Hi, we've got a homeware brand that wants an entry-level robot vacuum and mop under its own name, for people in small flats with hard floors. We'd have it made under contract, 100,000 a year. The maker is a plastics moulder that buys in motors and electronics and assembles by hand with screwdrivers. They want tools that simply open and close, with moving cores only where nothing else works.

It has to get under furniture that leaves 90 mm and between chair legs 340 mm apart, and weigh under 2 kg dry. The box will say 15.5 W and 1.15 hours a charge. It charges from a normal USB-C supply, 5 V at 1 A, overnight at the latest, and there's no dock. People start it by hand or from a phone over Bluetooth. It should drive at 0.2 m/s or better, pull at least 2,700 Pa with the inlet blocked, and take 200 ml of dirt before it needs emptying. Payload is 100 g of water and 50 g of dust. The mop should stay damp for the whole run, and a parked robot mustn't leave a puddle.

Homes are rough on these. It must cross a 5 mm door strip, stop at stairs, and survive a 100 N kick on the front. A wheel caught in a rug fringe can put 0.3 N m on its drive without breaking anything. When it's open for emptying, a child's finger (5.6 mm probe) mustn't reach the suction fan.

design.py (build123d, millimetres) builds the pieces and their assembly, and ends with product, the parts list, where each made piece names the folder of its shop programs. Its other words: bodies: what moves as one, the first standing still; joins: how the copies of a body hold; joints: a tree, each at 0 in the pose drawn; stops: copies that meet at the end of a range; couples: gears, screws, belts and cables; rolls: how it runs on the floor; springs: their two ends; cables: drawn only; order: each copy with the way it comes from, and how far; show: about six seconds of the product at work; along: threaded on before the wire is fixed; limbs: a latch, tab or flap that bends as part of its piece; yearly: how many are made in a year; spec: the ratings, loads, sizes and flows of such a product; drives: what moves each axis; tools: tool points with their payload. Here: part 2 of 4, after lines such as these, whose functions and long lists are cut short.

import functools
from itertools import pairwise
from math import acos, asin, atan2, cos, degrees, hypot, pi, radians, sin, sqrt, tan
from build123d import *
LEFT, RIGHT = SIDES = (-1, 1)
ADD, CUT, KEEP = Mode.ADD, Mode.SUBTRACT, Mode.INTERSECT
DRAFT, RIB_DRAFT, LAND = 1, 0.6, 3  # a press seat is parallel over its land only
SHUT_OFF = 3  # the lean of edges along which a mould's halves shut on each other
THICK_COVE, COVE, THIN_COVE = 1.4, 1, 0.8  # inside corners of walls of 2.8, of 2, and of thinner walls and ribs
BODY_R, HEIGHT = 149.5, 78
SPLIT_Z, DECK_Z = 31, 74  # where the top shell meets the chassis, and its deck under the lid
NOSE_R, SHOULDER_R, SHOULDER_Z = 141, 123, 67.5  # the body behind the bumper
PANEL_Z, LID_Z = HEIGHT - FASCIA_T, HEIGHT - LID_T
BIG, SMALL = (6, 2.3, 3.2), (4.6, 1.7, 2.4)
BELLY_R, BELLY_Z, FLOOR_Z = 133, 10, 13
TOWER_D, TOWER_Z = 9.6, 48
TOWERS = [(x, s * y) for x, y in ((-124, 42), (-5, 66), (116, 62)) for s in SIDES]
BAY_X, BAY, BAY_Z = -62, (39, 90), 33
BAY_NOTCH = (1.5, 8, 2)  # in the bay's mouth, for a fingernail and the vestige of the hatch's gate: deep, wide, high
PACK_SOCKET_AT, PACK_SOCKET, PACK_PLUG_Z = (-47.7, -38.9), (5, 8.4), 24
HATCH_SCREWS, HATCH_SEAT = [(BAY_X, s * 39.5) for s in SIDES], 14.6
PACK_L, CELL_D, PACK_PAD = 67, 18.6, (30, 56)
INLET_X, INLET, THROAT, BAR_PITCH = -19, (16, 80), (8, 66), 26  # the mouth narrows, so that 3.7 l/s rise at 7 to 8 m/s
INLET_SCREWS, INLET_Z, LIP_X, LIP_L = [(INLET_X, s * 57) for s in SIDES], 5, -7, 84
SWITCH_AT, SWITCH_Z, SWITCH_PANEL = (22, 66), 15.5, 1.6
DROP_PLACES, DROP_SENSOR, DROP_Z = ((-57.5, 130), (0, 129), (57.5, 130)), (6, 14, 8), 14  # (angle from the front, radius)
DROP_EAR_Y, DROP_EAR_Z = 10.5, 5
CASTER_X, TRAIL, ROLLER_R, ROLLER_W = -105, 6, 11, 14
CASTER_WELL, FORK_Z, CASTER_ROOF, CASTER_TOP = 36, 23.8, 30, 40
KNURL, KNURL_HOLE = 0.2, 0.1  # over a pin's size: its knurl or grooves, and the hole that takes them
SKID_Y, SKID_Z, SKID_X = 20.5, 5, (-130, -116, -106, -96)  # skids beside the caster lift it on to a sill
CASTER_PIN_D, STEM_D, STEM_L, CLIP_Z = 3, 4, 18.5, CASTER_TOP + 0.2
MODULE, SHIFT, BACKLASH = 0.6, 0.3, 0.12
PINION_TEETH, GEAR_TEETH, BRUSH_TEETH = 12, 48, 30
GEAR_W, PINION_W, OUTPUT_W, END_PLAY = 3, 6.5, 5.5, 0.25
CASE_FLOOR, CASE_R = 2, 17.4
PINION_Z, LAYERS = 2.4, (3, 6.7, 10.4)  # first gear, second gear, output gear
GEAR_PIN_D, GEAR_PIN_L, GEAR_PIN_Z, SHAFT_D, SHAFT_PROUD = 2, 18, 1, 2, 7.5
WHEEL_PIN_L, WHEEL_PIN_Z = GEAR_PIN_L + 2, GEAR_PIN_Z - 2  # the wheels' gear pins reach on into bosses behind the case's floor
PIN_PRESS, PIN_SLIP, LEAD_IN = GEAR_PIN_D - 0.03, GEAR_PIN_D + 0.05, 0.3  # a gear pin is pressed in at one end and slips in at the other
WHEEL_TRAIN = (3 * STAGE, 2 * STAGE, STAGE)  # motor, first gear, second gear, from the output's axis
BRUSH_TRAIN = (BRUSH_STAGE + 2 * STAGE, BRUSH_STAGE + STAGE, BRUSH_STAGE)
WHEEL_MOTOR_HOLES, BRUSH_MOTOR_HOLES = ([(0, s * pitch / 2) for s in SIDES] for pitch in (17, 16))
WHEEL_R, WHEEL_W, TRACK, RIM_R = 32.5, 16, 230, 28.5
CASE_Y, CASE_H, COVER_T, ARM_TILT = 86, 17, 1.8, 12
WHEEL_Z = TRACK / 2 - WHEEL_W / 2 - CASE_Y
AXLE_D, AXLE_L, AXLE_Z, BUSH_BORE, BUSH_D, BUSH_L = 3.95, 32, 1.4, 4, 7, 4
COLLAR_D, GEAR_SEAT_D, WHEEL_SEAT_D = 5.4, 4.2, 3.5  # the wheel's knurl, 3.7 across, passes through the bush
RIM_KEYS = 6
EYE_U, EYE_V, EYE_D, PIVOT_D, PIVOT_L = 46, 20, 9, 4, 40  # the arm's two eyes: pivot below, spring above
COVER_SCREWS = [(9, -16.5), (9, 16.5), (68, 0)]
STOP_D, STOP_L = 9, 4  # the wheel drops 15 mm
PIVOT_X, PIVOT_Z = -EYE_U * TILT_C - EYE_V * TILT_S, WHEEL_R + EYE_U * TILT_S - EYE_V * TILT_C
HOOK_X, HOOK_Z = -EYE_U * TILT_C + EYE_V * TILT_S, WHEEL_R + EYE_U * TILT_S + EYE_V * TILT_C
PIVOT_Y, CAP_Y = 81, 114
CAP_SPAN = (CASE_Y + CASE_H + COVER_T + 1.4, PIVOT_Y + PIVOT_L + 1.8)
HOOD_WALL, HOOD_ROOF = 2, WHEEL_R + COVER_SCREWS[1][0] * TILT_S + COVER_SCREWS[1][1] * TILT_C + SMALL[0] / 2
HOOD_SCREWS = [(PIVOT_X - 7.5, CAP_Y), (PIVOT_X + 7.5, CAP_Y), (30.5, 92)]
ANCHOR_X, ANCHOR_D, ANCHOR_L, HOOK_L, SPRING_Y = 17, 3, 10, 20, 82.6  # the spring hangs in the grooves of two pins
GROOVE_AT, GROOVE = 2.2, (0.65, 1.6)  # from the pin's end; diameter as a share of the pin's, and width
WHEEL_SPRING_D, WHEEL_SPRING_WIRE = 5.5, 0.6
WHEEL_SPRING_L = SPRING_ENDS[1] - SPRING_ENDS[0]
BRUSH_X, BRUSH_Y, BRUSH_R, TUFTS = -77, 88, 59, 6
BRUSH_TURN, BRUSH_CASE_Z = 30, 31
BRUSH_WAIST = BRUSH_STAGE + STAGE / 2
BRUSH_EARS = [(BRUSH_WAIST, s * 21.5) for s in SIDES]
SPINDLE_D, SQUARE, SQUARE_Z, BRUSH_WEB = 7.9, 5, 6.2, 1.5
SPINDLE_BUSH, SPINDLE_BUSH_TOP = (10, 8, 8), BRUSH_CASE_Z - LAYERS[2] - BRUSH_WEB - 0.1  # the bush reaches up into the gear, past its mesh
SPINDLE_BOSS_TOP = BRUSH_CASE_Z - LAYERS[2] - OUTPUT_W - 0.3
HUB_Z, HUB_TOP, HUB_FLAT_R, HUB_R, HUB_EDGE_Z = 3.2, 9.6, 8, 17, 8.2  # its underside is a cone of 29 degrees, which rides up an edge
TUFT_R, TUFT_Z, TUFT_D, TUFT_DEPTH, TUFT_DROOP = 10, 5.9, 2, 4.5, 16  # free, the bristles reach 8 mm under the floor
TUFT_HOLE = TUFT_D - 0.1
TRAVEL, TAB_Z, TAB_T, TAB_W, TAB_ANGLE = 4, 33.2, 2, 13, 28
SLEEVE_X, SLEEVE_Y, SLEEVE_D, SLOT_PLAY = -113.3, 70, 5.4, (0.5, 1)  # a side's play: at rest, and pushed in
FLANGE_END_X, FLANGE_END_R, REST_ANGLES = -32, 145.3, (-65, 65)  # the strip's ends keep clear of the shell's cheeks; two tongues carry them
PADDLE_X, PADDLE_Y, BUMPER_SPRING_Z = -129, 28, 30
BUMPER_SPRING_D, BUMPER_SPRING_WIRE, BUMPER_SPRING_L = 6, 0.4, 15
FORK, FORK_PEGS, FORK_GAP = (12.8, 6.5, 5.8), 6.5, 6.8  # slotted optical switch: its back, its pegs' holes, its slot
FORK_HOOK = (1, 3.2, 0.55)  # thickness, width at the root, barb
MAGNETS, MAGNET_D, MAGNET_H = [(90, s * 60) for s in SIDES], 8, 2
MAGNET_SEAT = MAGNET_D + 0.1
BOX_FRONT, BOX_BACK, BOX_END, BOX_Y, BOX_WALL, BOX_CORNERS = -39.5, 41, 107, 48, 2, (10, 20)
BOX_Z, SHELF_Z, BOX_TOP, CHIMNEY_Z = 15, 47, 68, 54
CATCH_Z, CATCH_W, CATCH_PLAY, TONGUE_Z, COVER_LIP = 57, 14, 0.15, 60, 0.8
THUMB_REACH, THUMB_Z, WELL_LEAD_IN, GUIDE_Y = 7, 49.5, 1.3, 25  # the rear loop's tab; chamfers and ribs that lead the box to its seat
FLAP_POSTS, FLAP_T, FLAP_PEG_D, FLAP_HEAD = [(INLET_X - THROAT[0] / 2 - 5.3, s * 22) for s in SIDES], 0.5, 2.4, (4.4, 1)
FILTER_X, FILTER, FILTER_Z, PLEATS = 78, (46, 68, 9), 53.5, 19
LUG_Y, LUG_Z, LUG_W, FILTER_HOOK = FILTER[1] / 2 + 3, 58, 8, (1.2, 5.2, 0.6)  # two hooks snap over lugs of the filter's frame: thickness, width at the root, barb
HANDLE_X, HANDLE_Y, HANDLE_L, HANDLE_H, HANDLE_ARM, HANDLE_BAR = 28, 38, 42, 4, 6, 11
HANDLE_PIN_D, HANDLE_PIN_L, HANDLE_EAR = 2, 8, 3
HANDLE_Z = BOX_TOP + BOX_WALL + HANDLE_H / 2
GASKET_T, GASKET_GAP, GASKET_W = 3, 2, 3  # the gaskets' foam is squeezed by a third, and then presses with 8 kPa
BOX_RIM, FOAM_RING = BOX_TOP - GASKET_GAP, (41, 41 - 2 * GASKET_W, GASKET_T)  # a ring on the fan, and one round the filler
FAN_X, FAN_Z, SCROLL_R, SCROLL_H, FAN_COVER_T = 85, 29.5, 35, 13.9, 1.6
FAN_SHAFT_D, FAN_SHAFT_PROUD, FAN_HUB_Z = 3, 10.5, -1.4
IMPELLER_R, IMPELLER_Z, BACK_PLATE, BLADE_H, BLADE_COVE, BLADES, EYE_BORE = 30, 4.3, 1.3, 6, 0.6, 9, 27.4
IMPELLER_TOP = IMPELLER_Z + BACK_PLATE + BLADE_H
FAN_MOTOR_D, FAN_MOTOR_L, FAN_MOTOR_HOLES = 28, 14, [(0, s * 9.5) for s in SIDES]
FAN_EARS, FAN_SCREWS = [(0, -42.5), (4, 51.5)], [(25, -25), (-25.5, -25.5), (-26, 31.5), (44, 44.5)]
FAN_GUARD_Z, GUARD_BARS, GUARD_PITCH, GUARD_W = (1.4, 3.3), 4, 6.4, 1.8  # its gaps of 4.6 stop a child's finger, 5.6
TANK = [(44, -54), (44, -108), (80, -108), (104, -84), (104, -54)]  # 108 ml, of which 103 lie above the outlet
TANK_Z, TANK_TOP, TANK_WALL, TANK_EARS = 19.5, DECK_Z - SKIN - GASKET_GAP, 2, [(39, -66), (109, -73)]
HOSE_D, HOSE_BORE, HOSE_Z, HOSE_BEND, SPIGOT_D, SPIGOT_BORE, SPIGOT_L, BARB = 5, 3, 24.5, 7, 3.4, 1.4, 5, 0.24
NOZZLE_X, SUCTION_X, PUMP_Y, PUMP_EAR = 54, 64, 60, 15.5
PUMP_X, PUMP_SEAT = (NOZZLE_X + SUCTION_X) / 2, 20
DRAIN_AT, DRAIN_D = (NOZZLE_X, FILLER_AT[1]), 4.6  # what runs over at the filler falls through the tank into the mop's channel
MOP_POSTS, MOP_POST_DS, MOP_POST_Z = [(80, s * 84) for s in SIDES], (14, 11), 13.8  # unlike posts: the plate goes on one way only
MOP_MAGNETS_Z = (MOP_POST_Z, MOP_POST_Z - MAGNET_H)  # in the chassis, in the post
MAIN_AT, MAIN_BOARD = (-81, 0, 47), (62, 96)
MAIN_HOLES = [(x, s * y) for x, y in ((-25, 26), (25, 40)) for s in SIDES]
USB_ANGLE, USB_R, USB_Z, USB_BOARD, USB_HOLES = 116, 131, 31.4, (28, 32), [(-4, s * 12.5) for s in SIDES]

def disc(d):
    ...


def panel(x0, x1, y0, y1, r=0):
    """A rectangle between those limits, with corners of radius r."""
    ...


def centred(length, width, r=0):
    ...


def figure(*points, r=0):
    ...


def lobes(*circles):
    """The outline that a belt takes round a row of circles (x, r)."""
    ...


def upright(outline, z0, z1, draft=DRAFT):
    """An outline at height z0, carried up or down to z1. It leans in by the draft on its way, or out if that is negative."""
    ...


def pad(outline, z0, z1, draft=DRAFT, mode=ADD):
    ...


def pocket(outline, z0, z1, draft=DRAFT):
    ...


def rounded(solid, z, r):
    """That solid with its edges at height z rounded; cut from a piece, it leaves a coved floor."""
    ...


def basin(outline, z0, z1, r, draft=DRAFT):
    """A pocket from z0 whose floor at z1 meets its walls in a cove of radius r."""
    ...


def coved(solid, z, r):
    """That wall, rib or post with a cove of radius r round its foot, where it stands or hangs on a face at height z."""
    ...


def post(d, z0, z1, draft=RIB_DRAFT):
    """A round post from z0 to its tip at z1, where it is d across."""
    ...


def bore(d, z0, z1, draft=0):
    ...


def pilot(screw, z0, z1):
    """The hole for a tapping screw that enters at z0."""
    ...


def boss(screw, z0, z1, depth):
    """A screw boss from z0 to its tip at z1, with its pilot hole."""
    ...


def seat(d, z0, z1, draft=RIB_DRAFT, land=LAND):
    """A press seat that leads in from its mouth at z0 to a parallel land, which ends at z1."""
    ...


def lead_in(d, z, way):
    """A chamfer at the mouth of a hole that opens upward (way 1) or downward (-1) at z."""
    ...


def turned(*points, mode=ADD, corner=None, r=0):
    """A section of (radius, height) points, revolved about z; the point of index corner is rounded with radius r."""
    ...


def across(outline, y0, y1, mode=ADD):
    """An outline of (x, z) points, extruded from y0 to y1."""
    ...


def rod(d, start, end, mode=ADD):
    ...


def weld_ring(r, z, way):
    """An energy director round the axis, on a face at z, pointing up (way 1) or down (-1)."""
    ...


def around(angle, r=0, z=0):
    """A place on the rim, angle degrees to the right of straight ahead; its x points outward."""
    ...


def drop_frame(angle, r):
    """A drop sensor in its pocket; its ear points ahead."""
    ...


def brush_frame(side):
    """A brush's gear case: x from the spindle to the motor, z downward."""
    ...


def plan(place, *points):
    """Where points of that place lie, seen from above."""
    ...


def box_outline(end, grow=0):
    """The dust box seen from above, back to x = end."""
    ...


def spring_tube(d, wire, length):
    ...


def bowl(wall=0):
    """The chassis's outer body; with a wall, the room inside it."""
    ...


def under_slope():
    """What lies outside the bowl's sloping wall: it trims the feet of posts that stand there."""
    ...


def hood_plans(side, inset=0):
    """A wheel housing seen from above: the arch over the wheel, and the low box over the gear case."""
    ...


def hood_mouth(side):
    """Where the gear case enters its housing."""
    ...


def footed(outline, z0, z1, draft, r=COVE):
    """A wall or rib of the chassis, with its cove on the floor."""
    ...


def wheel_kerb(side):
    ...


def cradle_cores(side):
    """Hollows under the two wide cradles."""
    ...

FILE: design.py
def make_chassis():
    root = FLOOR_Z - 0.5
    with BuildPart() as chassis:
        add(bowl())
        add(bowl(FLOOR_Z - BELLY_Z), mode=CUT)

        # Wheel wells
        for s in SIDES:
            add(wheel_kerb(s))
            add(cradle_cores(s), mode=CUT)
            y0, y1 = TRACK / 2 - WHEEL_W / 2, TRACK / 2 + WHEEL_W / 2
            corners = [(-30, CASE_Y - 0.8), (20, CASE_Y - 0.8), (20, y0 - 1.5), (WHEEL_R + 2, y0 - 1.5), (WHEEL_R + 2, y1 + 1.5),
                       (-WHEEL_R - 2, y1 + 1.5), (-WHEEL_R - 2, y0 - 1.5), (-30, y0 - 1.5)]
            pocket(figure(*[(x, s * y) for x, y in corners], r=1.8), FLOOR_Z, BELLY_Z)
            with Locations(*[(x, s * y) for x, y in HOOD_SCREWS]):
                boss(BIG, root, PIVOT_Z, 9.5)

        # Caster well
        with Locations((CASTER_X, 0)):
            add(footed(disc(CASTER_WELL + 3.4), CASTER_ROOF + 2, root, -DRAFT))
            post(8, CASTER_ROOF + 2, CASTER_TOP)
            basin(disc(CASTER_WELL), BELLY_Z, CASTER_ROOF, COVE)
            bore(STEM_D + 0.3, CASTER_ROOF, CASTER_TOP, RIB_DRAFT)
        with BuildPart(mode=Mode.PRIVATE) as skid:
            pad(panel(SKID_X[0], SKID_X[-1], -1.1, 1.1), BELLY_Z, SKID_Z)
            across(figure(*zip(SKID_X, (BELLY_Z, SKID_Z, SKID_Z, BELLY_Z))), -2, 2, KEEP)
        with Locations(*[(0, s * SKID_Y) for s in SIDES]):
            add(skid.part)

        # Battery bay, and the well of the dust box behind it
        add(footed(box_outline(BOX_BACK, 2.7), root, SHELF_Z - 1, RIB_DRAFT, THICK_COVE))
        add(rounded(upright(box_outline(BOX_BACK, -0.4), FLOOR_Z, SHELF_Z - 1, -RIB_DRAFT), FLOOR_Z, THICK_COVE), mode=CUT)
        pocket(box_outline(BOX_BACK, WELL_LEAD_IN), SHELF_Z - 1, SHELF_Z - 5, 25)
        with Locations((BAY_X, 0)):
            add(footed(panel(-BAY[0] / 2 - 2, BAY[0] / 2 + 2.6, -BAY[1] / 2 - 2.6, BAY[1] / 2 + 2.6, 6), root, BAY_Z + 2, DRAFT))
            basin(centred(*BAY, 4), BELLY_Z, BAY_Z, THIN_COVE)
            pocket(centred(2 * BAY_NOTCH[0], BAY_NOTCH[1], 1).moved(Pos(BAY[0] / 2, 0)), BELLY_Z, BELLY_Z + BAY_NOTCH[2])
        with Locations(PACK_SOCKET_AT):
            pocket(centred(PACK_SOCKET[0] + 0.2, PACK_SOCKET[1] + 0.2), BAY_Z + 2, BAY_Z, 0)
        with Locations(*HATCH_SCREWS):
            boss(BIG, BAY_Z, HATCH_SEAT, 17)
        with Locations(*[(BAY_X - 9, s * (PACK_L / 2 + 0.3 + 6)) for s in SIDES]):  # ribs at the pack's ends
            pad(centred(1.4, 11.6), BAY_Z, HATCH_SEAT, RIB_DRAFT)
        with Locations(*[(0, s * 36) for s in SIDES]):
            pad(panel(0, BOX_BACK - 4, -0.8, 0.8), root, BOX_Z)
        with Locations((INLET_X, 0)):
            pocket(centred(*THROAT, 2), BELLY_Z, FLOOR_Z)
        with Locations(*INLET_SCREWS):
            post(BIG[0], root, BELLY_Z + 10)
            pilot(BIG, BELLY_Z, BELLY_Z + 8.5)

        # Lower half of the brush gear cases
        for s in SIDES:
            spindle, first, second = plan(brush_frame(s), (0, 0), (BRUSH_TRAIN[1], 0), (BRUSH_TRAIN[2], 0))
            with Locations(spindle):
                post(SPINDLE_BUSH[0] + 4, root, SPINDLE_BOSS_TOP)
                bore(SPINDLE_BUSH[0] - 0.08, SPINDLE_BOSS_TOP, SPINDLE_BUSH_TOP - SPINDLE_BUSH[2])
                lead_in(SPINDLE_BUSH[0] - 0.08, SPINDLE_BOSS_TOP, 1)
                bore(SPINDLE_D + 0.6, SPINDLE_BOSS_TOP, BELLY_Z, -RIB_DRAFT)
            for place, layer in zip((first, second), LAYERS):
                with Locations(place):
                    tip = BRUSH_CASE_Z - layer - GEAR_W - PINION_W - END_PLAY
                    post(5, root, tip)
                    bore(PIN_PRESS, BRUSH_CASE_Z - GEAR_PIN_Z - GEAR_PIN_L, tip)
                    lead_in(PIN_PRESS, tip, 1)
            with Locations(*plan(brush_frame(s), *BRUSH_EARS)):
                boss(BIG, root, BRUSH_CASE_Z - CASE_FLOOR, 13)

        # Posts for the bumper's sleeves, tied to the wall against a knock; troughs for its springs, and rests for its tongues
        ties = [upright(panel(-BODY_R, SLEEVE_X - 2, s * SLEEVE_Y - 1.1, s * SLEEVE_Y + 1.1), root, SPLIT_Z - 0.5, RIB_DRAFT) for s in SIDES]
        add([tie & bowl(1.5) for tie in ties])
        with Locations(*[(SLEEVE_X, s * SLEEVE_Y) for s in SIDES]):
            boss((7, *BIG[1:]), root, TAB_Z - 0.1, 17)
        with Locations(*[around(angle, NOSE_R) for angle in REST_ANGLES]):
            pad(panel(-2.7, -0.5, -3, 3), SPLIT_Z, TAB_Z - 0.1)
        with Locations(*[(PADDLE_X, s * PADDLE_Y) for s in SIDES]):
            pad(panel(2, BUMPER_SPRING_L + 1.5, -4.7, 4.7), TAB_Z - 0.2, root, -RIB_DRAFT)
            pocket(panel(0, BUMPER_SPRING_L, -3.3, 3.3), TAB_Z - 0.2, FLOOR_Z, RIB_DRAFT)
            with GridLocations(8, 0, 2, 1):
                pad(panel(7.5, 8.7, -3.5, 3.5), BUMPER_SPRING_Z - BUMPER_SPRING_D / 2, root, -RIB_DRAFT)

        # Pockets of the drop sensors, recess of the master switch
        with Locations(*[drop_frame(*place) for place in DROP_PLACES]):
            pad(centred(DROP_SENSOR[0] + 2.8, DROP_SENSOR[1] + 2.8, 1), DROP_EAR_Z, root - DROP_Z, -RIB_DRAFT)
            pocket(centred(DROP_SENSOR[0] + 0.2, DROP_SENSOR[1] + 0.2), -0.2, DROP_EAR_Z, -DRAFT)
            pocket(centred(DROP_SENSOR[0] - 1.5, DROP_SENSOR[1] - 2, 0.5), BELLY_Z - DROP_Z, 0)
            with Locations((0, DROP_EAR_Y)):
                boss(SMALL, root - DROP_Z, DROP_EAR_Z, 6)
        with Locations(SWITCH_AT):
            add(footed(centred(28, 22, 3), root, SWITCH_Z + SWITCH_PANEL, DRAFT))
            pocket(centred(24, 18, 1), BELLY_Z, SWITCH_Z)
            pocket(centred(19.2, 12.9), SWITCH_Z, SWITCH_Z + SWITCH_PANEL, 0)  # KCD1 rocker's cut-out

        # Bosses of boards, fan, tank and pump; nozzle, and the mop's sockets with their magnets
        board = plan(Pos(*MAIN_AT), *MAIN_HOLES)
        with Locations(*board[:2]):
            post(8, root, MAIN_AT[2] - 11)
            bore(5.4, BELLY_Z, MAIN_AT[2] - 13, RIB_DRAFT)
            boss(BIG, MAIN_AT[2] - 11, MAIN_AT[2], 10)
        with Locations(*board[2:]):
            boss(BIG, BAY_Z + 2, MAIN_AT[2], 10)
        with Locations(*plan(around(USB_ANGLE, USB_R), *USB_HOLES)):
            boss(SMALL, root, USB_Z, 14)
        with Locations(*plan(Pos(FAN_X, 0), *FAN_EARS)):
            post(7, root, FAN_Z - 2)
            post(5, FAN_Z - 2, FAN_Z + 3.7)
            bore(3, FAN_Z - 2, FAN_Z + 3.7, -0.5)
            pilot(BIG, FAN_Z - 2, FLOOR_Z + 1)
        with Locations(*TANK_EARS):
            boss(BIG, root, TANK_Z, 8.2)
        with Locations(DRAIN_AT):
            post(DRAIN_D + 6.2, root, TANK_Z)
            bore(DRAIN_D + 2.8, TANK_Z, FLOOR_Z, RIB_DRAFT)
            bore(DRAIN_D, FLOOR_Z, BELLY_Z, RIB_DRAFT)
        with Locations(*[(PUMP_X + s * PUMP_EAR, PUMP_Y + 9) for s in SIDES]):
            boss(BIG, root, PUMP_SEAT, 8.4)
        with Locations((NOZZLE_X, 0)):
            turned((0, FLOOR_Z), (SPIGOT_D / 2 + 0.25, FLOOR_Z), (SPIGOT_D / 2 + 0.1, FLOOR_Z + SPIGOT_L - 1), (HOSE_BORE / 2 - 0.1, FLOOR_Z + SPIGOT_L),
                   (0, FLOOR_Z + SPIGOT_L))  # a plain taper: the hose is stretched by a quarter, and carries no pressure
            bore(SPIGOT_BORE, BELLY_Z, FLOOR_Z + SPIGOT_L)
        for place, d in zip(MOP_POSTS, MOP_POST_DS):
            with Locations(place):
                post(d + 4, root, MOP_POST_Z + MAGNET_H + 1.5)
                bore(d + 0.5, MOP_POST_Z, BELLY_Z, -3)
                bore(MAGNET_SEAT, MOP_MAGNETS_Z[0], MOP_MAGNETS_Z[0] + MAGNET_H)

        # Ribs across the rear floor, and from the well to the wheels
        for s in SIDES:
            pad(panel(BOX_BACK + 1, 130, s * 23.1, s * 24.9), root, FLOOR_Z + 3.5)
            pad(panel(TOWERS[2][0] - 0.9, TOWERS[2][0] + 0.9, s * (BOX_Y + 1), s * (CASE_Y - STOP_L - 2)), root, PIVOT_Z - 1)

        # Wells of the six screws that draw the top shell down
        with Locations(*TOWERS):
            post(TOWER_D, root + 0.4, TOWER_Z + 1.5, DRAFT)
            bore(BIG[0] + 0.4, TOWER_Z + 1.5, TOWER_Z)
            bore(7.6, BELLY_Z, TOWER_Z - 2, DRAFT)
            bore(BIG[2], TOWER_Z - 2, TOWER_Z)
        add(under_slope(), mode=CUT)
    return chassis.part


def make_hatch():
    with BuildPart() as hatch:
        pad(centred(BAY[0] - 0.4, BAY[1] - 0.4, 3.8), BELLY_Z, BELLY_Z + 2)
        with Locations(*plan(Pos(-BAY_X, 0), *HATCH_SCREWS)):
            post(9.2, BELLY_Z + 2, HATCH_SEAT, DRAFT)
            bore(6.4, BELLY_Z, HATCH_SEAT - 1.8, DRAFT)
            bore(BIG[2], BELLY_Z, HATCH_SEAT)
    return hatch.part


def make_battery_pad():
    with BuildPart() as foam:
        pad(centred(*PACK_PAD, 3), 0, GASKET_T, 0)
    return foam.part


def make_inlet_frame():
    with BuildPart() as frame:
        pad(panel(-INLET[0] / 2 - 4, LIP_X - INLET_X + 5, -LIP_L / 2 - 3, LIP_L / 2 + 3, 4), BELLY_Z, INLET_Z, 15)
        with Locations(*plan(Pos(-INLET_X, 0), *INLET_SCREWS)):
            pad(centred(10, 10, 4), BELLY_Z, BELLY_Z - 2)
        pad(centred(10, 2 * INLET_SCREWS[1][1]), BELLY_Z, BELLY_Z - 2)
        with Locations(*plan(Pos(-INLET_X, 0), *INLET_SCREWS)):
            bore(BIG[2], BELLY_Z, BELLY_Z - 2)
        loft([Pos(0, 0, INLET_Z) * centred(*INLET, 5), Pos(0, 0, BELLY_Z) * centred(*THROAT, 2)], ruled=True, mode=CUT)
        with GridLocations(0, BAR_PITCH, 1, 2):  # guard bars
            pad(centred(INLET[0] + 1, 2), BELLY_Z, INLET_Z)
        with GridLocations(0, BAR_PITCH, 1, 4):  # skids that lift it over a threshold
            across(figure((-22, BELLY_Z), (-22, BELLY_Z - 0.5), (-10.7, INLET_Z), (-9, INLET_Z), (-9, BELLY_Z)), -1, 1)
        with Locations((LIP_X - INLET_X, 0)):
            pocket(centred(4.4, LIP_L + 0.6), BELLY_Z, INLET_Z + 2)
            pocket(centred(1.4, LIP_L + 0.4), INLET_Z + 2, INLET_Z, 0)
    return frame.part


LIP_SECTION = [(-2, BELLY_Z), (-2, INLET_Z + 2), (-0.6, INLET_Z + 2), (-0.6, 0.5), (0.6, 0.5), (0.6, INLET_Z + 2), (2, INLET_Z + 2), (2, BELLY_Z)]


def make_scraper_lip():
    with BuildPart() as lip:
        across(figure(*LIP_SECTION), -LIP_L / 2, LIP_L / 2)
    return lip.part


# ---------------------------------------------------------------- gears


def teeth(count):
    """An involute spur outline. A pinion has a tooth on +x, a wheel a gap, so that a row of them meshes."""
    shift, start = (SHIFT, 0) if count == PINION_TEETH else (-SHIFT, pi / count)
    pressure, pitch = radians(20), MODULE * count / 2
    base, tip, root = pitch * cos(pressure), pitch + MODULE * (1 + shift), pitch - MODULE * (1.25 - shift)
    half_tooth = (MODULE * (pi / 2 + 2 * shift * tan(pressure)) - BACKLASH / 2) / (2 * pitch)
    low = max(base, root)

    def flank(r, tooth, side):
        roll = acos(min(base / r, 1))
        angle = start + 2 * pi * tooth / count + side * (half_tooth + tan(pressure) - pressure - tan(roll) + roll)
        return Vector(r * cos(angle), r * sin(angle))

    edges = []
    for k in range(count):
        edges += [Edge.make_three_point_arc(*[flank(r, k, side) for r in (low, (low + tip) / 2, tip)]) for side in SIDES]
        edges.append(Edge.make_line(flank(tip, k, -1), flank(tip, k, 1)))
        a, b = flank(low, k, 1), flank(low, k + 1, -1)
        floor = [a, a * (root / low), b * (root / low), b] if root < low else [a, b]
        edges += [Edge.make_line(*pair) for pair in pairwise(floor)]
    return Face(Wire(edges))


def make_pinion():
    """It is pressed on the knurl of its motor's shaft until the shaft meets its floor."""
    depth = SHAFT_PROUD - PINION_Z
    with BuildPart() as pinion:
        pad(teeth(PINION_TEETH), 0, depth + 1.2, 0)
        bore(SHAFT_D - 0.06, 0, depth)
        lead_in(SHAFT_D - 0.06, 0, -1)
    return pinion.part


def make_compound_gear():
    with BuildPart() as gear:
        pad(teeth(GEAR_TEETH), 0, GEAR_W, 0)
        pad(teeth(PINION_TEETH), GEAR_W, GEAR_W + PINION_W, 0)
        turned((5.5, GEAR_W), (5.7, GEAR_W - 1.3), (11.3, GEAR_W - 1.3), (11.5, GEAR_W), mode=CUT)
        bore(GEAR_PIN_D + 0.2, 0, GEAR_W + PINION_W)
        lead_in(GEAR_PIN_D + 0.2, 0, -1)
    return gear.part


def make_wheel_gear():
    """It is pressed on a knurl of the axle, against the collar."""
    with BuildPart() as gear:
        pad(teeth(GEAR_TEETH), 0, OUTPUT_W, 0)
        turned((4.3, OUTPUT_W), (4.5, 2), (11.3, 2), (11.5, OUTPUT_W), mode=CUT)
        bore(GEAR_SEAT_D - 0.08, 0, OUTPUT_W)
        lead_in(GEAR_SEAT_D - 0.08, 0, -1)
    return gear.part


def make_brush_gear():
    """The output gear, a cup over its bush, with its spindle and the 5 mm square that takes a brush."""
    shoulder, tip = (BRUSH_CASE_Z - LAYERS[2] - z for z in (HUB_TOP, SQUARE_Z))
    with BuildPart() as gear:
        pad(teeth(BRUSH_TEETH), 0, OUTPUT_W, 0)
        bore(12.5, OUTPUT_W, BRUSH_WEB, DRAFT)
        turned((0, 0), (SPINDLE_D / 2, 0), (SPINDLE_D / 2, shoulder - 1.4), (SPINDLE_D / 2 - 0.2, shoulder), (0, shoulder))
        pad(centred(SQUARE, SQUARE, 0.5), shoulder, tip, 0.5)
        bore(4.2, 0, tip - 7.2, DRAFT)
        bore(SMALL[1], tip, tip - 6.2)
    return gear.part


# ---------------------------------------------------------------- wheel modules


def case_outline(inset=0):
    return lobes((0, CASE_R - inset), (WHEEL_TRAIN[0] - 3, CASE_R - inset))


def gear_seats(train, motor_holes, hole_d, pin_hole, pin_z):
    """In a case's floor: the motor's spigot and screw holes, and the blind bosses of two gear pins, which are shut in at both ends."""
    with Locations((train[0], 0)):
        bore(6.6, 0, CASE_FLOOR)
        with Locations(*motor_holes):
            bore(hole_d, 0, CASE_FLOOR)
    for place, layer in zip(train[1:], LAYERS):
        with Locations((place, 0)):
            post(4.6, CASE_FLOOR, layer - 0.1)
            seat(pin_hole, layer + 0.1, pin_z, land=LAYERS[0] - pin_z)
            lead_in(pin_hole, layer - 0.1, 1)


def make_gear_case():
    """The wheel's arm. It is symmetric about its row of gears, so that both sides share it."""
    with BuildPart() as case:
        pad(case_outline(), 0, CASE_H, RIB_DRAFT)
        with Locations(*[(EYE_U, s * EYE_V) for s in SIDES]):
            pad(disc(EYE_D), 0, CASE_H, RIB_DRAFT)
        basin(case_outline(1.7), CASE_H, CASE_FLOOR, THIN_COVE, RIB_DRAFT)
        with Locations(*[(EYE_U, s * EYE_V) for s in SIDES]):
            for mouth, end in ((0, CASE_H + LAND), (CASE_H, CASE_H - LAND)):
                seat(PIVOT_D + KNURL_HOLE, mouth, end / 2)
        with Locations(*COVER_SCREWS):
            pad(disc(SMALL[0]), 0, CASE_H, 0.5)
            pilot(SMALL, CASE_H, CASE_H - 10)
        with Locations(*[(place, 0) for place in WHEEL_TRAIN[1:]]):
            post(4.6, 0, WHEEL_PIN_Z - 1.2)
        gear_seats(WHEEL_TRAIN, WHEEL_MOTOR_HOLES, 3.2, PIN_PRESS, WHEEL_PIN_Z)
        # Seat of the inner bush; its ring outside is the arm's lower stop
        post(BUSH_D + 3.4, CASE_FLOOR, CASE_FLOOR + BUSH_L)
        seat(BUSH_D - 0.08, CASE_FLOOR + BUSH_L, CASE_FLOOR, 10)
        bore(BUSH_BORE + 0.6, CASE_FLOOR, AXLE_Z - 0.3)
        pad(disc(STOP_D), 0, -STOP_L, 0.5)
        bore(STOP_D - 3.4, -STOP_L, 0, DRAFT)
    return case.part


OUTER_BUSH_Z = LAYERS[2] + OUTPUT_W + 0.2


def make_gear_cover():
    top = CASE_H + COVER_T
    with BuildPart() as cover:
        pad(case_outline(0.2), CASE_H, top)
        with Locations(*COVER_SCREWS):
            pad(disc(SMALL[0] - 0.1), CASE_H, top)
            bore(SMALL[2], CASE_H, top)
        for place, layer in zip(WHEEL_TRAIN[1:], LAYERS):
            with Locations((place, 0)):
                post(5, CASE_H, layer + GEAR_W + PINION_W + END_PLAY)
                post(5, top, WHEEL_PIN_Z + WHEEL_PIN_L + 1.3)
                bore(PIN_SLIP, WHEEL_PIN_Z + WHEEL_PIN_L + 0.1, layer, -RIB_DRAFT)
                lead_in(PIN_SLIP, layer + GEAR_W + PINION_W + END_PLAY, -1)
        post(BUSH_D + 3.4, CASE_H, OUTER_BUSH_Z + 0.2)
        post(BUSH_D + 3.4, top, OUTER_BUSH_Z + BUSH_L + 1)
        seat(BUSH_D - 0.08, OUTER_BUSH_Z, OUTER_BUSH_Z + BUSH_L, 10)
        bore(BUSH_BORE + 0.6, OUTER_BUSH_Z, OUTER_BUSH_Z + BUSH_L + 1)
    return cover.part


AXLE_STEPS = [(AXLE_D - 0.8, AXLE_Z), (AXLE_D, AXLE_Z + 0.4), (AXLE_D, CASE_FLOOR + BUSH_L + 0.2), (COLLAR_D, CASE_FLOOR + BUSH_L + 0.2),
              (COLLAR_D, LAYERS[2]), (GEAR_SEAT_D, LAYERS[2]), (GEAR_SEAT_D, OUTER_BUSH_Z - 0.6), (AXLE_D, OUTER_BUSH_Z - 0.2), (AXLE_D, WHEEL_Z - 0.5),
              (WHEEL_SEAT_D, WHEEL_Z + 0.2), (WHEEL_SEAT_D, AXLE_Z + AXLE_L - 0.4), (WHEEL_SEAT_D - 0.8, AXLE_Z + AXLE_L)]  # (diameter, z in the case)
AXLE_PROFILE = [(0, 0), *[(d / 2, z - AXLE_Z) for d, z in AXLE_STEPS], (0, AXLE_L)]


def make_axle():
    with BuildPart() as axle:
        turned(*AXLE_PROFILE)
    return axle.part


def make_wheel():
    """A dish that is open toward the gear case; its tyre is moulded on, against a flange and over keys on the rim."""
    web, axle_end = WHEEL_W - 2.5, AXLE_Z + AXLE_L - WHEEL_Z
    with BuildPart() as wheel:
        turned((0, WHEEL_W), (RIM_R + 1, WHEEL_W), (RIM_R + 1.05, WHEEL_W - 1.2), (RIM_R, WHEEL_W - 1.2), (RIM_R - 0.15, 0.5), (RIM_R - 0.6, 0),
               (RIM_R - 1.8, 0), (RIM_R - 2, web), (4.9, web), (4.7, 0.4), (0, 0.4))
        fillet(wheel.edges().filter_by(GeomType.CIRCLE).filter_by_position(Axis.Z, web, web), COVE)
        with PolarLocations(0, 6):
            add(coved(upright(panel(4, RIM_R - 1.2, -0.75, 0.75), web, 4), web, THIN_COVE))
        with PolarLocations(RIM_R, RIM_KEYS):
            pad(centred(1.6, 2.4), WHEEL_W - 1.2, 1.5, 0.5)
        seat(WHEEL_SEAT_D - 0.06, 0, axle_end, 6, land=8.5)
    return wheel.part


def make_tyre():
    """It is moulded over its wheel."""
    grooves = 24
    with BuildPart() as tyre:
        turned((RIM_R - 0.4, 0), (WHEEL_R - 1, 0), (WHEEL_R, 1), (WHEEL_R, WHEEL_W - 1), (WHEEL_R - 1, WHEEL_W), (RIM_R - 0.4, WHEEL_W))
        add(make_wheel(), mode=CUT)
        for face, start in ((0, 0), (WHEEL_W, 180 / grooves)):
            with PolarLocations(WHEEL_R, grooves, start):
                pocket(centred(3, 3), face, WHEEL_W / 2, 2)
    return tyre.part


def housing_skin(inset=0):
    """The right housing's outer body; with an inset, the room inside it."""
    arch, box = hood_plans(RIGHT, inset)
    r = WHEEL_R + 4 - inset
    with BuildPart() as skin:
        pad(panel(-2 * r, 2 * r, arch.bounding_box().min.Y, arch.bounding_box().max.Y), PIVOT_Z, HEIGHT, RIB_DRAFT)
        with BuildSketch(Plane.XZ):
            with BuildLine():
                Polyline((r, WHEEL_R), (r + 0.5, PIVOT_Z), (-r - 0.5, PIVOT_Z), (-r, WHEEL_R))
                ThreePointArc((r, WHEEL_R), (0, WHEEL_R + r), (-r, WHEEL_R))
            make_face()
        extrude(amount=BODY_R, both=True, mode=KEEP)
        fillet([edge for edge in skin.edges() if edge.center().Z > PIVOT_Z + 1 and edge.bounding_box().size.Y < 1], 4 - inset)
        roof = HOOD_ROOF + HOOD_WALL - inset
        add(rounded(upright(box, PIVOT_Z, roof, RIB_DRAFT), roof, COVE) if inset else upright(box, PIVOT_Z, roof, RIB_DRAFT))
        if not inset:
            pocket(hood_mouth(RIGHT), PIVOT_Z, HEIGHT, -SHUT_OFF)
    return skin.part


def wheel_housing(side):
    """It hoods the wheel, caps the arm's pin, is the arm's upper stop and anchors its spring."""
    with BuildPart() as housing:
        add(housing_skin())
        add(housing_skin(HOOD_WALL), mode=CUT)
        pad(panel(PIVOT_X - 10.8, -WHEEL_R - 3.5, *CAP_SPAN, 3.5), PIVOT_Z, PIVOT_Z + 2)
        with BuildPart():
            rod(PIVOT_D + 4.2, (PIVOT_X, CAP_SPAN[0], PIVOT_Z), (PIVOT_X, CAP_SPAN[1] - 0.2, PIVOT_Z))
            split(bisect_by=Plane.XY.offset(PIVOT_Z))
        rod(PIVOT_D + 0.2, (PIVOT_X, PIVOT_Y, PIVOT_Z), (PIVOT_X, PIVOT_Y + PIVOT_L + 0.2, PIVOT_Z), CUT)
        pad(panel(25, 34.5, 88, 96, 1), PIVOT_Z, PIVOT_Z + 2)
        with Locations(*HOOD_SCREWS):
            bore(BIG[2], PIVOT_Z, PIVOT_Z + 2)
        with Locations((ANCHOR_X, SPRING_Y)):
            top = HOOK_Z - WHEEL_SPRING_D / 2
            post(2 * ANCHOR_D, HOOD_ROOF + 1, top)
            bore(ANCHOR_D + KNURL_HOLE, HOOK_Z + GROOVE_AT - ANCHOR_L, top)
        if side == LEFT:
            mirror(about=Plane.XZ, mode=Mode.REPLACE)
    return housing.part


def make_left_wheel_housing():
    return wheel_housing(LEFT)


def make_right_wheel_housing():
    return wheel_housing(RIGHT)


def make_wheel_spring():
    return spring_tube(WHEEL_SPRING_D, WHEEL_SPRING_WIRE, WHEEL_SPRING_L)


# ---------------------------------------------------------------- caster


def make_caster_fork():
    cheek = ROLLER_W / 2 + 0.3
    with BuildPart() as fork:
        with Locations(*[(TRAIL, s * (cheek + 1.1)) for s in SIDES]):
            pad(centred(14, 2.2), FORK_Z, ROLLER_R - 4, RIB_DRAFT)
        across(figure((TRAIL - 7, FORK_Z + 8), (TRAIL - 7, FORK_Z - 3), (TRAIL - 3.6, ROLLER_R - 3.6), (TRAIL + 3.6, ROLLER_R - 3.6),
                      (TRAIL + 7, FORK_Z - 3), (TRAIL + 7, FORK_Z + 8), r=2.5), -20, 20, KEEP)
        pad(disc(CASTER_WELL - 2), FORK_Z, FORK_Z + 2)
        post(8, FORK_Z + 2, CASTER_ROOF)
        bore(STEM_D - 0.06, FORK_Z, CASTER_ROOF)
        rod(CASTER_PIN_D + KNURL_HOLE, (TRAIL, -20, ROLLER_R), (TRAIL, 20, ROLLER_R), CUT)
    return fork.part


def make_caster_roller():
    end = ROLLER_W / 2
    with BuildPart() as roller:
        with BuildSketch(Plane.XZ):
            with BuildLine():
                ThreePointArc((ROLLER_R - 2.2, -end), (ROLLER_R, 0), (ROLLER_R - 2.2, end))
                Polyline((ROLLER_R - 2.2, end), (ROLLER_R - 3.5, end), (ROLLER_R - 3.7, 0.9), (3.3, 0.9), (3.2, end), (1.6, end), (1.6, -end),
                         (3.2, -end), (3.3, -0.9), (ROLLER_R - 3.7, -0.9), (ROLLER_R - 3.5, -end), (ROLLER_R - 2.2, -end))
            make_face()
        revolve()
    return roller.part


STEM_PROFILE = [(0, -1.3), (2.9, -1.3), (3.2, -1), (3.2, 0), (STEM_D / 2, 0), (STEM_D / 2, STEM_L - 0.3), (STEM_D / 2 - 0.3, STEM_L), (0, STEM_L)]
STEM_GROOVE = (3.2, CLIP_Z - FORK_Z, CLIP_Z - FORK_Z + 0.65)  # for DIN 6799 3.2


def make_caster_stem():
    groove_d, low, high = STEM_GROOVE
    with BuildPart() as stem:
        turned(*STEM_PROFILE)
        turned((groove_d / 2, low), (STEM_D, low), (STEM_D, high), (groove_d / 2, high), mode=CUT)
    return stem.part


# ---------------------------------------------------------------- side brushes


HOOK_PLACES, BARB_Z = [Pos(BRUSH_WAIST, 0) * Rot(0, 0, turn) for turn in (0, 180)], -FORK[2] - 0.15


def fork_hook_blank():
    """The room that a switch's hook and the slot under it keep within. The mould's halves shut in the planes of its sides."""
    width = FORK_HOOK[1] + 2 * CASE_FLOOR * tan(radians(SHUT_OFF))
    return upright(panel(FORK[0] / 2 - 1.6, FORK[0] / 2 + 2, -width / 2, width / 2), CASE_FLOOR, BARB_Z - 1.6, SHUT_OFF)


def hook_window():
    return upright(centred(FORK[0], 2 * FORK_HOOK[1]), BARB_Z, CASE_FLOOR, -RIB_DRAFT) & fork_hook_blank()


def make_brush_case():
    depth, (thickness, width, barb), end = BRUSH_CASE_Z - FLOOR_Z, FORK_HOOK, FORK[0] / 2
    with BuildPart() as hook:
        pad(panel(end - barb, end + thickness + 0.1, -width, width), 0, BARB_Z - 1.6, RIB_DRAFT)
        add(fork_hook_blank(), mode=KEEP)
        across(figure((end - 1, BARB_Z + 0.2), (end + 0.2, BARB_Z - 1.8), (end - 1, BARB_Z - 1.8)), -width, width, CUT)
    circles = list(zip((0, *BRUSH_TRAIN[::-1]), (12.2, CASE_R, CASE_R, 13)))
    with BuildPart() as case:
        pad(lobes(*circles), 0, depth, RIB_DRAFT)
        with Locations((BRUSH_WAIST, 0)):
            pad(centred(8, 2 * BRUSH_EARS[1][1] + 8, 3.5), 0, CASE_FLOOR)
        basin(lobes(*[(x, r - 1.7) for x, r in circles]), depth, CASE_FLOOR, THIN_COVE, RIB_DRAFT)
        gear_seats(BRUSH_TRAIN, BRUSH_MOTOR_HOLES, 2.2, PIN_SLIP, GEAR_PIN_Z)
        with Locations(*BRUSH_EARS):
            bore(BIG[2], 0, CASE_FLOOR)
        # Two pegs place the bumper's switch, and two hooks snap over it; the mould reaches their barbs through the floor
        with Locations(*HOOK_PLACES):
            with Locations((FORK_PEGS / 2, 0)):
                post(1.85, 0, -FORK[2] + 0.8, 0.5)
            add(hook.part)
            add(hook_window(), mode=CUT)
    return case.part


def tuft_place(k):
    """A tuft's root in its hub; x points along the bristles."""
    return Rot(0, 0, 360 / TUFTS * k) * Pos(TUFT_R, 0, TUFT_Z) * Rot(0, TUFT_DROOP, 0)


def brush_hub_blank():
    """A shallow cone, cored between six ribs; a groove under each rib ends square to its tuft."""
    floor, felt, roof, slope = SQUARE_Z - 1.2, HUB_TOP - 0.9, TUFT_Z + 1.7, tan(radians(TUFT_DROOP))
    with BuildPart() as groove:
        pad(panel(HUB_FLAT_R, HUB_R + 1, -1.4, 1.4), roof, HUB_Z - 1, -2)
        across(figure(*[(TUFT_R + (z - TUFT_Z) * slope, z) for z in (0, HUB_TOP)], (2 * HUB_R, HUB_TOP), (2 * HUB_R, 0)), -3, 3, KEEP)
    with BuildPart() as upper:
        turned((10.2, HUB_TOP), (10.3, 6.6), (HUB_R - 2, HUB_TOP - 0.4), (HUB_R - 1.8, HUB_TOP))
        with PolarLocations(0, TUFTS):
            pad(panel(0, HUB_R, -2.7, 2.7), HUB_TOP, HUB_Z, -DRAFT, CUT)
    with BuildPart() as lower:
        turned((5, HUB_Z), (5.1, HUB_TOP - 2.6), (HUB_FLAT_R - 0.6, HUB_TOP - 2.6), (HUB_FLAT_R - 0.5, HUB_Z))
        with PolarLocations(0, TUFTS):
            pad(panel(0, HUB_R, -1.6, 1.6), HUB_Z, HUB_TOP, -DRAFT, CUT)
    with BuildPart() as hub:
        turned((3, HUB_Z), (HUB_FLAT_R, HUB_Z), (HUB_R, HUB_EDGE_Z), (HUB_R - 0.3, HUB_TOP), (8.2, HUB_TOP), (8.1, felt), (4.1, felt), (4, HUB_TOP),
               (0, HUB_TOP), (0, floor), (2.9, floor))
        add([upper.part, lower.part], mode=CUT)
        with PolarLocations(0, TUFTS):
            add(groove.part, mode=CUT)
        pocket(centred(SQUARE + 0.1, SQUARE + 0.1, 0.4), HUB_TOP, SQUARE_Z, 0.5)
        bore(SMALL[2], floor, SQUARE_Z)
    return hub.part


def make_brush_hub():
    with BuildPart() as hub:
        add(brush_hub_blank())
        with Locations(*[tuft_place(k) for k in range(TUFTS)]):
            rod(TUFT_HOLE, (1, 0, 0), (-TUFT_DEPTH, 0, 0), CUT)
    return hub.part


def make_tuft():
    length, strands, half_t, droop = (BRUSH_R - TUFT_R) * cos(radians(TUFT_DROOP)) + 1.4, 5, 0.35, radians(TUFT_DROOP)
    tips = [(length, (k - strands // 2) * 2.8) for k in range(strands)]
    comb = [point for x, y in tips for point in ((x, y - 0.45), (x, y + 0.45), (0.34 * length, 0.4 * (y + 1.4)))][:-1]
    bend_r = (TUFT_Z - half_t - 2 * sin(droop)) / (1 - cos(droop))
    with BuildSketch() as side:
        with BuildLine():
            arc = JernArc((2, 0), (1, 0), bend_r, TUFT_DROOP)
            Line(arc @ 1, arc @ 1 + (arc % 1) * length / 2)
        trace(line_width=2 * half_t)
    with BuildPart() as tuft:
        pad(figure((2, 0.8), (2, -0.8), *comb), -1, length, 0)
        across(side.sketch, -length, length, KEEP)
        rod(TUFT_D, (-TUFT_DEPTH, 0, 0), (4, 0, 0))
    return tuft.part


FELT_WASHER = (16, 8.4, 1.5)


def washer(outer, inner, thickness):
    with BuildPart() as ring_:
        pad(disc(outer), 0, thickness, 0)
        bore(inner, 0, thickness)
    return ring_.part


def make_felt_washer():
    return washer(*FELT_WASHER)


# ---------------------------------------------------------------- fan


def scroll(inset=0):
    """The spiral of three arcs and its outlet, which widens to the rear wall; the room inside is open at that end."""
    r, step, tongue, beyond = SCROLL_R - inset, 2.5, 17 + inset, 3 * inset
    top = r + 3.5 * step
    with BuildSketch() as sketch:
        with BuildLine():
            start = ((r * r - tongue * tongue) ** 0.5, tongue)
            ThreePointArc(start, (r, 0), (0, -r))
            RadiusArc((0, -r), (-r - step, step), r + step)
            RadiusArc((-r - step, step), (1.5 * step, top), r + 2.5 * step)
            Polyline((1.5 * step, top), (52.8 + beyond, top), (59.6 + beyond, 4.5 + 1.15 * inset - 0.55 * beyond), (37 + inset / 4, tongue), start)
        make_face()
    return sketch.sketch


def make_fan_housing():
    with BuildPart() as housing:
        pad(scroll(), 0, SCROLL_H, RIB_DRAFT)
        for x, y in FAN_EARS:
            with Locations((x, y)):
                way = 1 if y > 0 else -1
                pad(panel(-6.5, 6.5, -way * 9.5, way * 4, 1.5), 0, CASE_FLOOR)
                bore(7.5, 0, CASE_FLOOR)
                pocket(panel(-3.2, 3.2, 0, way * 6), 0, CASE_FLOOR, 0)
        with Locations(*FAN_SCREWS):
            pad(disc(SMALL[0] + 0.2), 0, SCROLL_H, 0.5)
        basin(scroll(1.7), SCROLL_H, CASE_FLOOR, THIN_COVE, RIB_DRAFT)
        with Locations(*FAN_SCREWS):
            pilot(SMALL, SCROLL_H, SCROLL_H - 9)
        bore(8.2, 0, CASE_FLOOR)
        with Locations(*FAN_MOTOR_HOLES):
            bore(2.2, 0, CASE_FLOOR)
    return housing.part

def make_fan_cover():
    """A grille over its eye keeps fingers out while the dust box is away. Its bars are deeper inside the impeller's collar."""
    low, high = FAN_GUARD_Z
    with BuildPart() as grille:
        with GridLocations(0, GUARD_PITCH, 1, GUARD_BARS):
            pad(centred(2 * EYE_BORE, GUARD_W), 0, high)
        pad(centred(GUARD_W, 2 * EYE_BORE), 0, high)
        turned((0, 0), (EYE_BORE / 2 - 2, 0), (EYE_BORE / 2 - 0.6, low), (EYE_BORE / 2 + 2.4, low), (EYE_BORE / 2 + 2.4, high), (0, high), mode=KEEP)
    with BuildPart() as cover:
        pad(scroll(), 0, FAN_COVER_T)
        with Locations(*FAN_SCREWS):
            pad(disc(SMALL[0] + 0.6), 0, FAN_COVER_T)
            bore(SMALL[2], 0, FAN_COVER_T)
        pad(disc(FOAM_RING[1] - 0.6), FAN_COVER_T, high)
        bore(EYE_BORE + 3.1, high, 0, 0.5)
        add(grille.part)
    return cover.part


def make_impeller():
    """Back plate and blades that sweep back from a clockwise turn. Its hub is pressed on the knurl of the shaft until that meets its floor."""
    plate, inner, low, floor = BACK_PLATE, EYE_BORE / 2 + 1.3, FAN_HUB_Z, FAN_SHAFT_PROUD - IMPELLER_Z
    with BuildSketch() as blade:
        with BuildLine():
            spine = [Vector(r, 0).rotate(Axis.Z, angle) for r, angle in ((inner, 0), (22.5, 33), (IMPELLER_R - 0.9, 58))]
            across_ = [Vector(0.6, 0).rotate(Axis.Z, angle) for angle in (-35, 2, 30)]
            ThreePointArc(*[p + n for p, n in zip(spine, across_)])
            ThreePointArc(*[p - n for p, n in zip(spine, across_)])
            for k in (0, 2):
                Line(spine[k] + across_[k], spine[k] - across_[k])
        make_face()
    with BuildPart() as vane:  # a cove of half its thickness carries it against the spin
        add(coved(upright(blade.sketch, plate, plate + BLADE_H), plate, BLADE_COVE))
        pad(disc(2 * IMPELLER_R - 0.1), plate, plate + BLADE_H, mode=KEEP)
    with BuildPart() as impeller:
        turned((0, low), (3.5, low), (3.6, 0), (IMPELLER_R, 0), (IMPELLER_R - 0.05, plate), (6, plate), (3.6, plate + 1.2), (3.3, floor + 0.4),
               (2.2, floor + 1.4), (0, floor + 1.4))
        bore(FAN_SHAFT_D - 0.06, low, floor)
        lead_in(FAN_SHAFT_D - 0.06, low, -1)
        with PolarLocations(0, BLADES):
            add(vane.part)
    return impeller.part


def shroud_blank():
    """The shroud as moulded, with two ring ridges for its weld. Its spigot lies between the blades' inner ends, and its collar runs in the cover's eye."""
    r = EYE_BORE / 2
    with BuildPart() as blank:
        turned((r, 3.2), (r, 1), (r - 0.15, -0.8), (r + 0.7, -0.8), (r + 0.75, 0), (IMPELLER_R, 0), (IMPELLER_R - 0.05, 1.2), (r + 1.15, 1.2),
               (r + 1.1, 3.2))
        for share in (0.6, 0.9):
            add(weld_ring(share * IMPELLER_R, 0, -1))
    return blank.part


def make_shroud():
    """The ridges melt where they cross the blades."""
    with BuildPart() as shroud:
        add(shroud_blank())
        add(Pos(0, 0, IMPELLER_Z - IMPELLER_TOP) * make_impeller(), mode=CUT)
    return shroud.part


def make_fan_gasket():
    """A like ring lies between tank and deck, and keeps water spilt at the filler over the drain."""
    return washer(*FOAM_RING)


# ---------------------------------------------------------------- dust box


def make_inlet_gasket():
    with BuildPart() as gasket:
        pad(centred(THROAT[0] + 2 * GASKET_W, THROAT[1] + 2 * GASKET_W, 2 + GASKET_W), 0, GASKET_T, 0)
        pocket(centred(*THROAT, 2), 0, GASKET_T, 0)
    return gasket.part


def filter_ring(height):
    """The band under the filter's edge: a kerb on the shelf."""
    length, width = (size - 0.4 for size in FILTER[:2])
    with BuildPart() as band:
        pad(centred(length, width, 3), 0, height, 0)
        pocket(centred(length - 2 * GASKET_W, width - 2 * GASKET_W, 1), 0, height, 0)
    return band.part


def make_filter_gasket():
    return filter_ring(GASKET_T)


def make_cover_gasket():
    with BuildPart() as gasket:
        pad(box_outline(BOX_END, COVER_LIP), 0, GASKET_T, 0)
        pocket(box_outline(BOX_END, COVER_LIP - GASKET_W), 0, GASKET_T, 0)
    return gasket.part


FILTER_HOOKS, HOOK_FACE = [Pos(FILTER_X, 0) * Rot(0, 0, s * 90) for s in SIDES], LUG_Y + 0.15


def filter_hook_blank():
    """The room that a filter's hook and the slot under it keep within. The mould's halves shut in the planes of its sides."""
    width = FILTER_HOOK[1] + 2 * BOX_WALL * tan(radians(SHUT_OFF))
    return upright(panel(LUG_Y - 1.5, LUG_Y + 4, -width / 2, width / 2), SHELF_Z, LUG_Z + 3, SHUT_OFF)


def shelf_window():
    """The mould reaches a hook's barb through the shelf; the frame's lug covers this slot."""
    with BuildPart() as window:
        across(figure((LUG_Y - 2, SHELF_Z), (HOOK_FACE + 0.11, SHELF_Z), (HOOK_FACE, LUG_Z - 0.1), (HOOK_FACE, LUG_Z + 1), (LUG_Y - 2, LUG_Z + 1)), -LUG_W, LUG_W)
        add(filter_hook_blank(), mode=KEEP)
    return window.part


def filter_hook():
    """Its barb has a lead-in of 25 degrees and a back of 45: the frame goes in with 6 N and pulls out with 11 N."""
    (thickness, width, barb), face = FILTER_HOOK, HOOK_FACE
    with BuildPart() as hook:
        across(figure((face + 0.11, SHELF_Z), (face, LUG_Z - 0.1), (LUG_Y - barb, LUG_Z + barb + 0.05), (LUG_Y - barb + 0.02, LUG_Z + 1),
                      (face + 0.2, LUG_Z + 3), (face + thickness, LUG_Z + 3), (face + thickness + 0.13, SHELF_Z)), -width, width)
        add(filter_hook_blank(), mode=KEEP)
    return hook.part


def dust_box_blank():
    """A deep dirt chamber with the inlet's chimney, and behind it a shelf that carries the filter over the fan's eye.
    As moulded, two plain pegs take the flap."""
    floor, shelf = BOX_Z + BOX_WALL, SHELF_Z + BOX_WALL
    with BuildSketch() as chimney:  # at its mouth, with the flap's posts and the ribs that tie them to it
        with Locations((INLET_X, 0)):
            add(centred(THROAT[0] + 2.2, THROAT[1] + 2.2, 3.1))
        with Locations(*FLAP_POSTS):
            add([disc(3.2), panel(1, 5, -0.55, 0.55)])
        fillet([corner for corner in chimney.vertices() if FLAP_POSTS[0][0] < corner.X < INLET_X and abs(abs(corner.Y) - FLAP_POSTS[1][1]) < 1], THICK_COVE)
    with BuildPart() as box:
        for end, z in ((BOX_END, SHELF_Z), (BOX_BACK, BOX_Z)):
            pad(box_outline(end), BOX_RIM, z)
        chamfer(box.edges().group_by(Axis.Z)[0], WELL_LEAD_IN)
        fillet([edge for edge in box.edges().filter_by_position(Axis.Z, SHELF_Z, SHELF_Z) if edge.center().X < BOX_BACK], COVE)
        for end, z in ((BOX_END, shelf), (BOX_BACK, floor)):
            basin(box_outline(end, -BOX_WALL), BOX_RIM, z, COVE)
        for x, z in ((INLET_X + 16, floor), (FILTER_X - 8, shelf)):  # ribs that the cover's tongue stands on
            with Locations(*[(x, s * (BOX_Y - BOX_WALL - 0.6)) for s in SIDES]):
                pad(centred(1.2, 2.6), TONGUE_Z, z, -0.5)
        add(coved(upright(chimney.sketch, CHIMNEY_Z, floor, -RIB_DRAFT), floor, THIN_COVE))
        with Locations(*FLAP_POSTS):
            pad(disc(FLAP_PEG_D), CHIMNEY_Z, CHIMNEY_Z + FLAP_T + FLAP_HEAD[1] * (FLAP_HEAD[0] / FLAP_PEG_D) ** 2, 0.5)
        with Locations((INLET_X, 0)):
            pocket(centred(*THROAT, 2), BOX_Z, CHIMNEY_Z, RIB_DRAFT)
        with Locations((FILTER_X, 0)):
            add(Pos(0, 0, shelf) * filter_ring(FILTER_Z - GASKET_GAP - shelf))
        with Locations(*FILTER_HOOKS):
            add(shelf_window(), mode=CUT)
            add(filter_hook())
        with Locations((FAN_X - 1.5, 0)):
            bore(EYE_BORE, SHELF_Z, shelf)
        for x, way in ((BOX_FRONT, -1), (BOX_END, 1)):  # catches of the cover
            across(figure((x - way, CATCH_Z), (x + way * 1.6, CATCH_Z), (x + way * 1.55, CATCH_Z + 0.6), (x - way * 0.3, CATCH_Z + 3.8),
                          (x - way, CATCH_Z + 3.8)), 2 - CATCH_W / 2, CATCH_W / 2 - 2)
    return box.part


def make_dust_box():
    """The pegs are heat-staked over the flap."""
    head_z = CHIMNEY_Z + FLAP_T
    with BuildPart() as box:
        add(dust_box_blank())
        with Locations(*FLAP_POSTS):
            bore(FLAP_HEAD[0], head_z, BOX_RIM)
            pad(disc(FLAP_HEAD[0]), head_z, head_z + FLAP_HEAD[1], 5)
    return box.part


FLAP = (FLAP_POSTS[0][0] - 4.7, INLET_X + THROAT[0] / 2 + 2, THROAT[1] / 2 + 2, FLAP_T)


def make_inlet_flap():
    x0, x1, y, thickness = FLAP
    with BuildPart() as flap:
        pad(panel(x0, x1, -y, y, 4), 0, thickness, 0)
        with Locations(*FLAP_POSTS):
            bore(FLAP_PEG_D + 0.1, 0, thickness)
    return flap.part


THUMB_RAMP = [(BOX_END + 2.2, CATCH_Z - 1.7), (BOX_END + THUMB_REACH, THUMB_Z + 1)]  # the upper face of the thumb tab


def make_box_cover():
    top = BOX_TOP + BOX_WALL
    with BuildPart() as cover:
        pad(box_outline(BOX_END, COVER_LIP), BOX_TOP, top)
        pad(box_outline(BOX_END, -BOX_WALL - 0.2), BOX_TOP, TONGUE_Z)
        pocket(box_outline(BOX_END, -BOX_WALL - 1.7), TONGUE_Z, BOX_TOP, RIB_DRAFT)
        for x, way in ((BOX_FRONT, -1), (BOX_END, 1)):  # loops that snap over the catches
            pad(panel(x - way, x + way * 2.5, -CATCH_W / 2 - 1.5, CATCH_W / 2 + 1.5), BOX_TOP, top)
            pad(panel(x + way * (COVER_LIP + 0.1), x + way * 2.5, -CATCH_W / 2 - 1.5, CATCH_W / 2 + 1.5), BOX_TOP, CATCH_Z - 2.5, RIB_DRAFT)
            pocket(panel(x + way * COVER_LIP, x + way * 3, 1.7 - CATCH_W / 2, CATCH_W / 2 - 1.7), CATCH_Z - CATCH_PLAY, CATCH_Z + 3, 0)
        with BuildPart():  # the rear loop flares into a thumb tab, 5.5 clear of the wall: lifting it frees the catch
            pad(panel(BOX_END, BOX_END + 2 * THUMB_REACH, -CATCH_W / 2 - 1.2, CATCH_W / 2 + 1.2), CATCH_Z, THUMB_Z, RIB_DRAFT)
            across(figure(*THUMB_RAMP, (BOX_END + THUMB_REACH - 0.1, THUMB_Z), (BOX_END + THUMB_REACH - 1.4, THUMB_Z), (BOX_END + 1.1, CATCH_Z - 3),
                          (BOX_END + 1.05, CATCH_Z - 1.7)), -CATCH_W, CATCH_W, KEEP)
        with Locations(*[(HANDLE_X, s * (HANDLE_Y + 0.3 + HANDLE_EAR / 2)) for s in SIDES]):
            across(figure((-4, top), (4, top), (2.6, LID_Z - 0.3), (-2.6, LID_Z - 0.3)), -HANDLE_EAR / 2, HANDLE_EAR / 2)
            rod(HANDLE_PIN_D + 0.3, (0, -HANDLE_EAR, HANDLE_Z), (0, HANDLE_EAR, HANDLE_Z), CUT)
    return cover.part


def make_box_handle():
    """A bail, about its pins."""
    h, inner = HANDLE_H / 2, HANDLE_Y - HANDLE_ARM
    with BuildPart() as handle:
        with BuildSketch() as bail:
            add(panel(-HANDLE_L, 20, -HANDLE_Y, HANDLE_Y, 12))
            add(panel(HANDLE_BAR - HANDLE_L, 20, -inner, inner, 8), mode=CUT)
            add(panel(0, 30, -50, 50), mode=CUT)
        extrude(amount=h, both=True)
        for s in SIDES:
            rod(HANDLE_H, (0, s * inner, 0), (0, s * HANDLE_Y, 0))
            rod(HANDLE_PIN_D + KNURL_HOLE, (0, s * inner, 0), (0, s * HANDLE_Y, 0), CUT)
        pocket(centred(8, 36, 1).moved(Pos(-HANDLE_L - 1.5, 0)), -h, 0, 10)  # room for a fingertip
    return handle.part


MESH_T = 0.3
FRAME_TOP, FRAME_TAB = FILTER_Z + FILTER[2] + MESH_T + 1.4, (-FILTER[0] / 2 - 12, -FILTER[0] / 2 - 0.8, -8, 8)


def under_tab():
    """The room under the frame's pull tab. The mould's halves shut in the planes of its sides."""
    return upright(panel(*FRAME_TAB), FILTER_Z + FILTER[2] + MESH_T, SHELF_Z + BOX_WALL, -SHUT_OFF)


def make_filter_frame():
    """It stands round the kerb and holds mesh and filter down on their seal. The box's hooks keep it in while the dirt is tipped out, a tab
    pulls it out, and the cover bears on its posts."""
    length, width, height = FILTER
    top = FILTER_Z + height + MESH_T
    with BuildPart() as frame:
        pad(centred(length + 3.2, width + 3.2, 4.6), SHELF_Z + BOX_WALL, FRAME_TOP, 0.5)
        pad(centred(LUG_W, 2 * LUG_Y), SHELF_Z + BOX_WALL, LUG_Z, 0.5)
        pad(panel(*FRAME_TAB), top, FRAME_TOP)
        add(upright(centred(length + 4, width), top, SHELF_Z + BOX_WALL, 0.5) & under_tab())
        pocket(centred(length + 0.2, width + 0.2, 3.1), SHELF_Z + BOX_WALL, top, RIB_DRAFT)
        with GridLocations(length - 2, 21.5, 2, 2):
            post(2.4, FRAME_TOP, BOX_TOP)
        with GridLocations(21.5, 21.5, 2, 3):
            pocket(centred(19.5, 19.5, 1.5), FRAME_TOP, top)
    return frame.part


# ---------------------------------------------------------------- water and mop


def tank_outline(inset=0):
    with BuildSketch() as sketch:
        add(figure(*TANK, r=8))
        if inset:
            offset(amount=-inset)
    return sketch.sketch
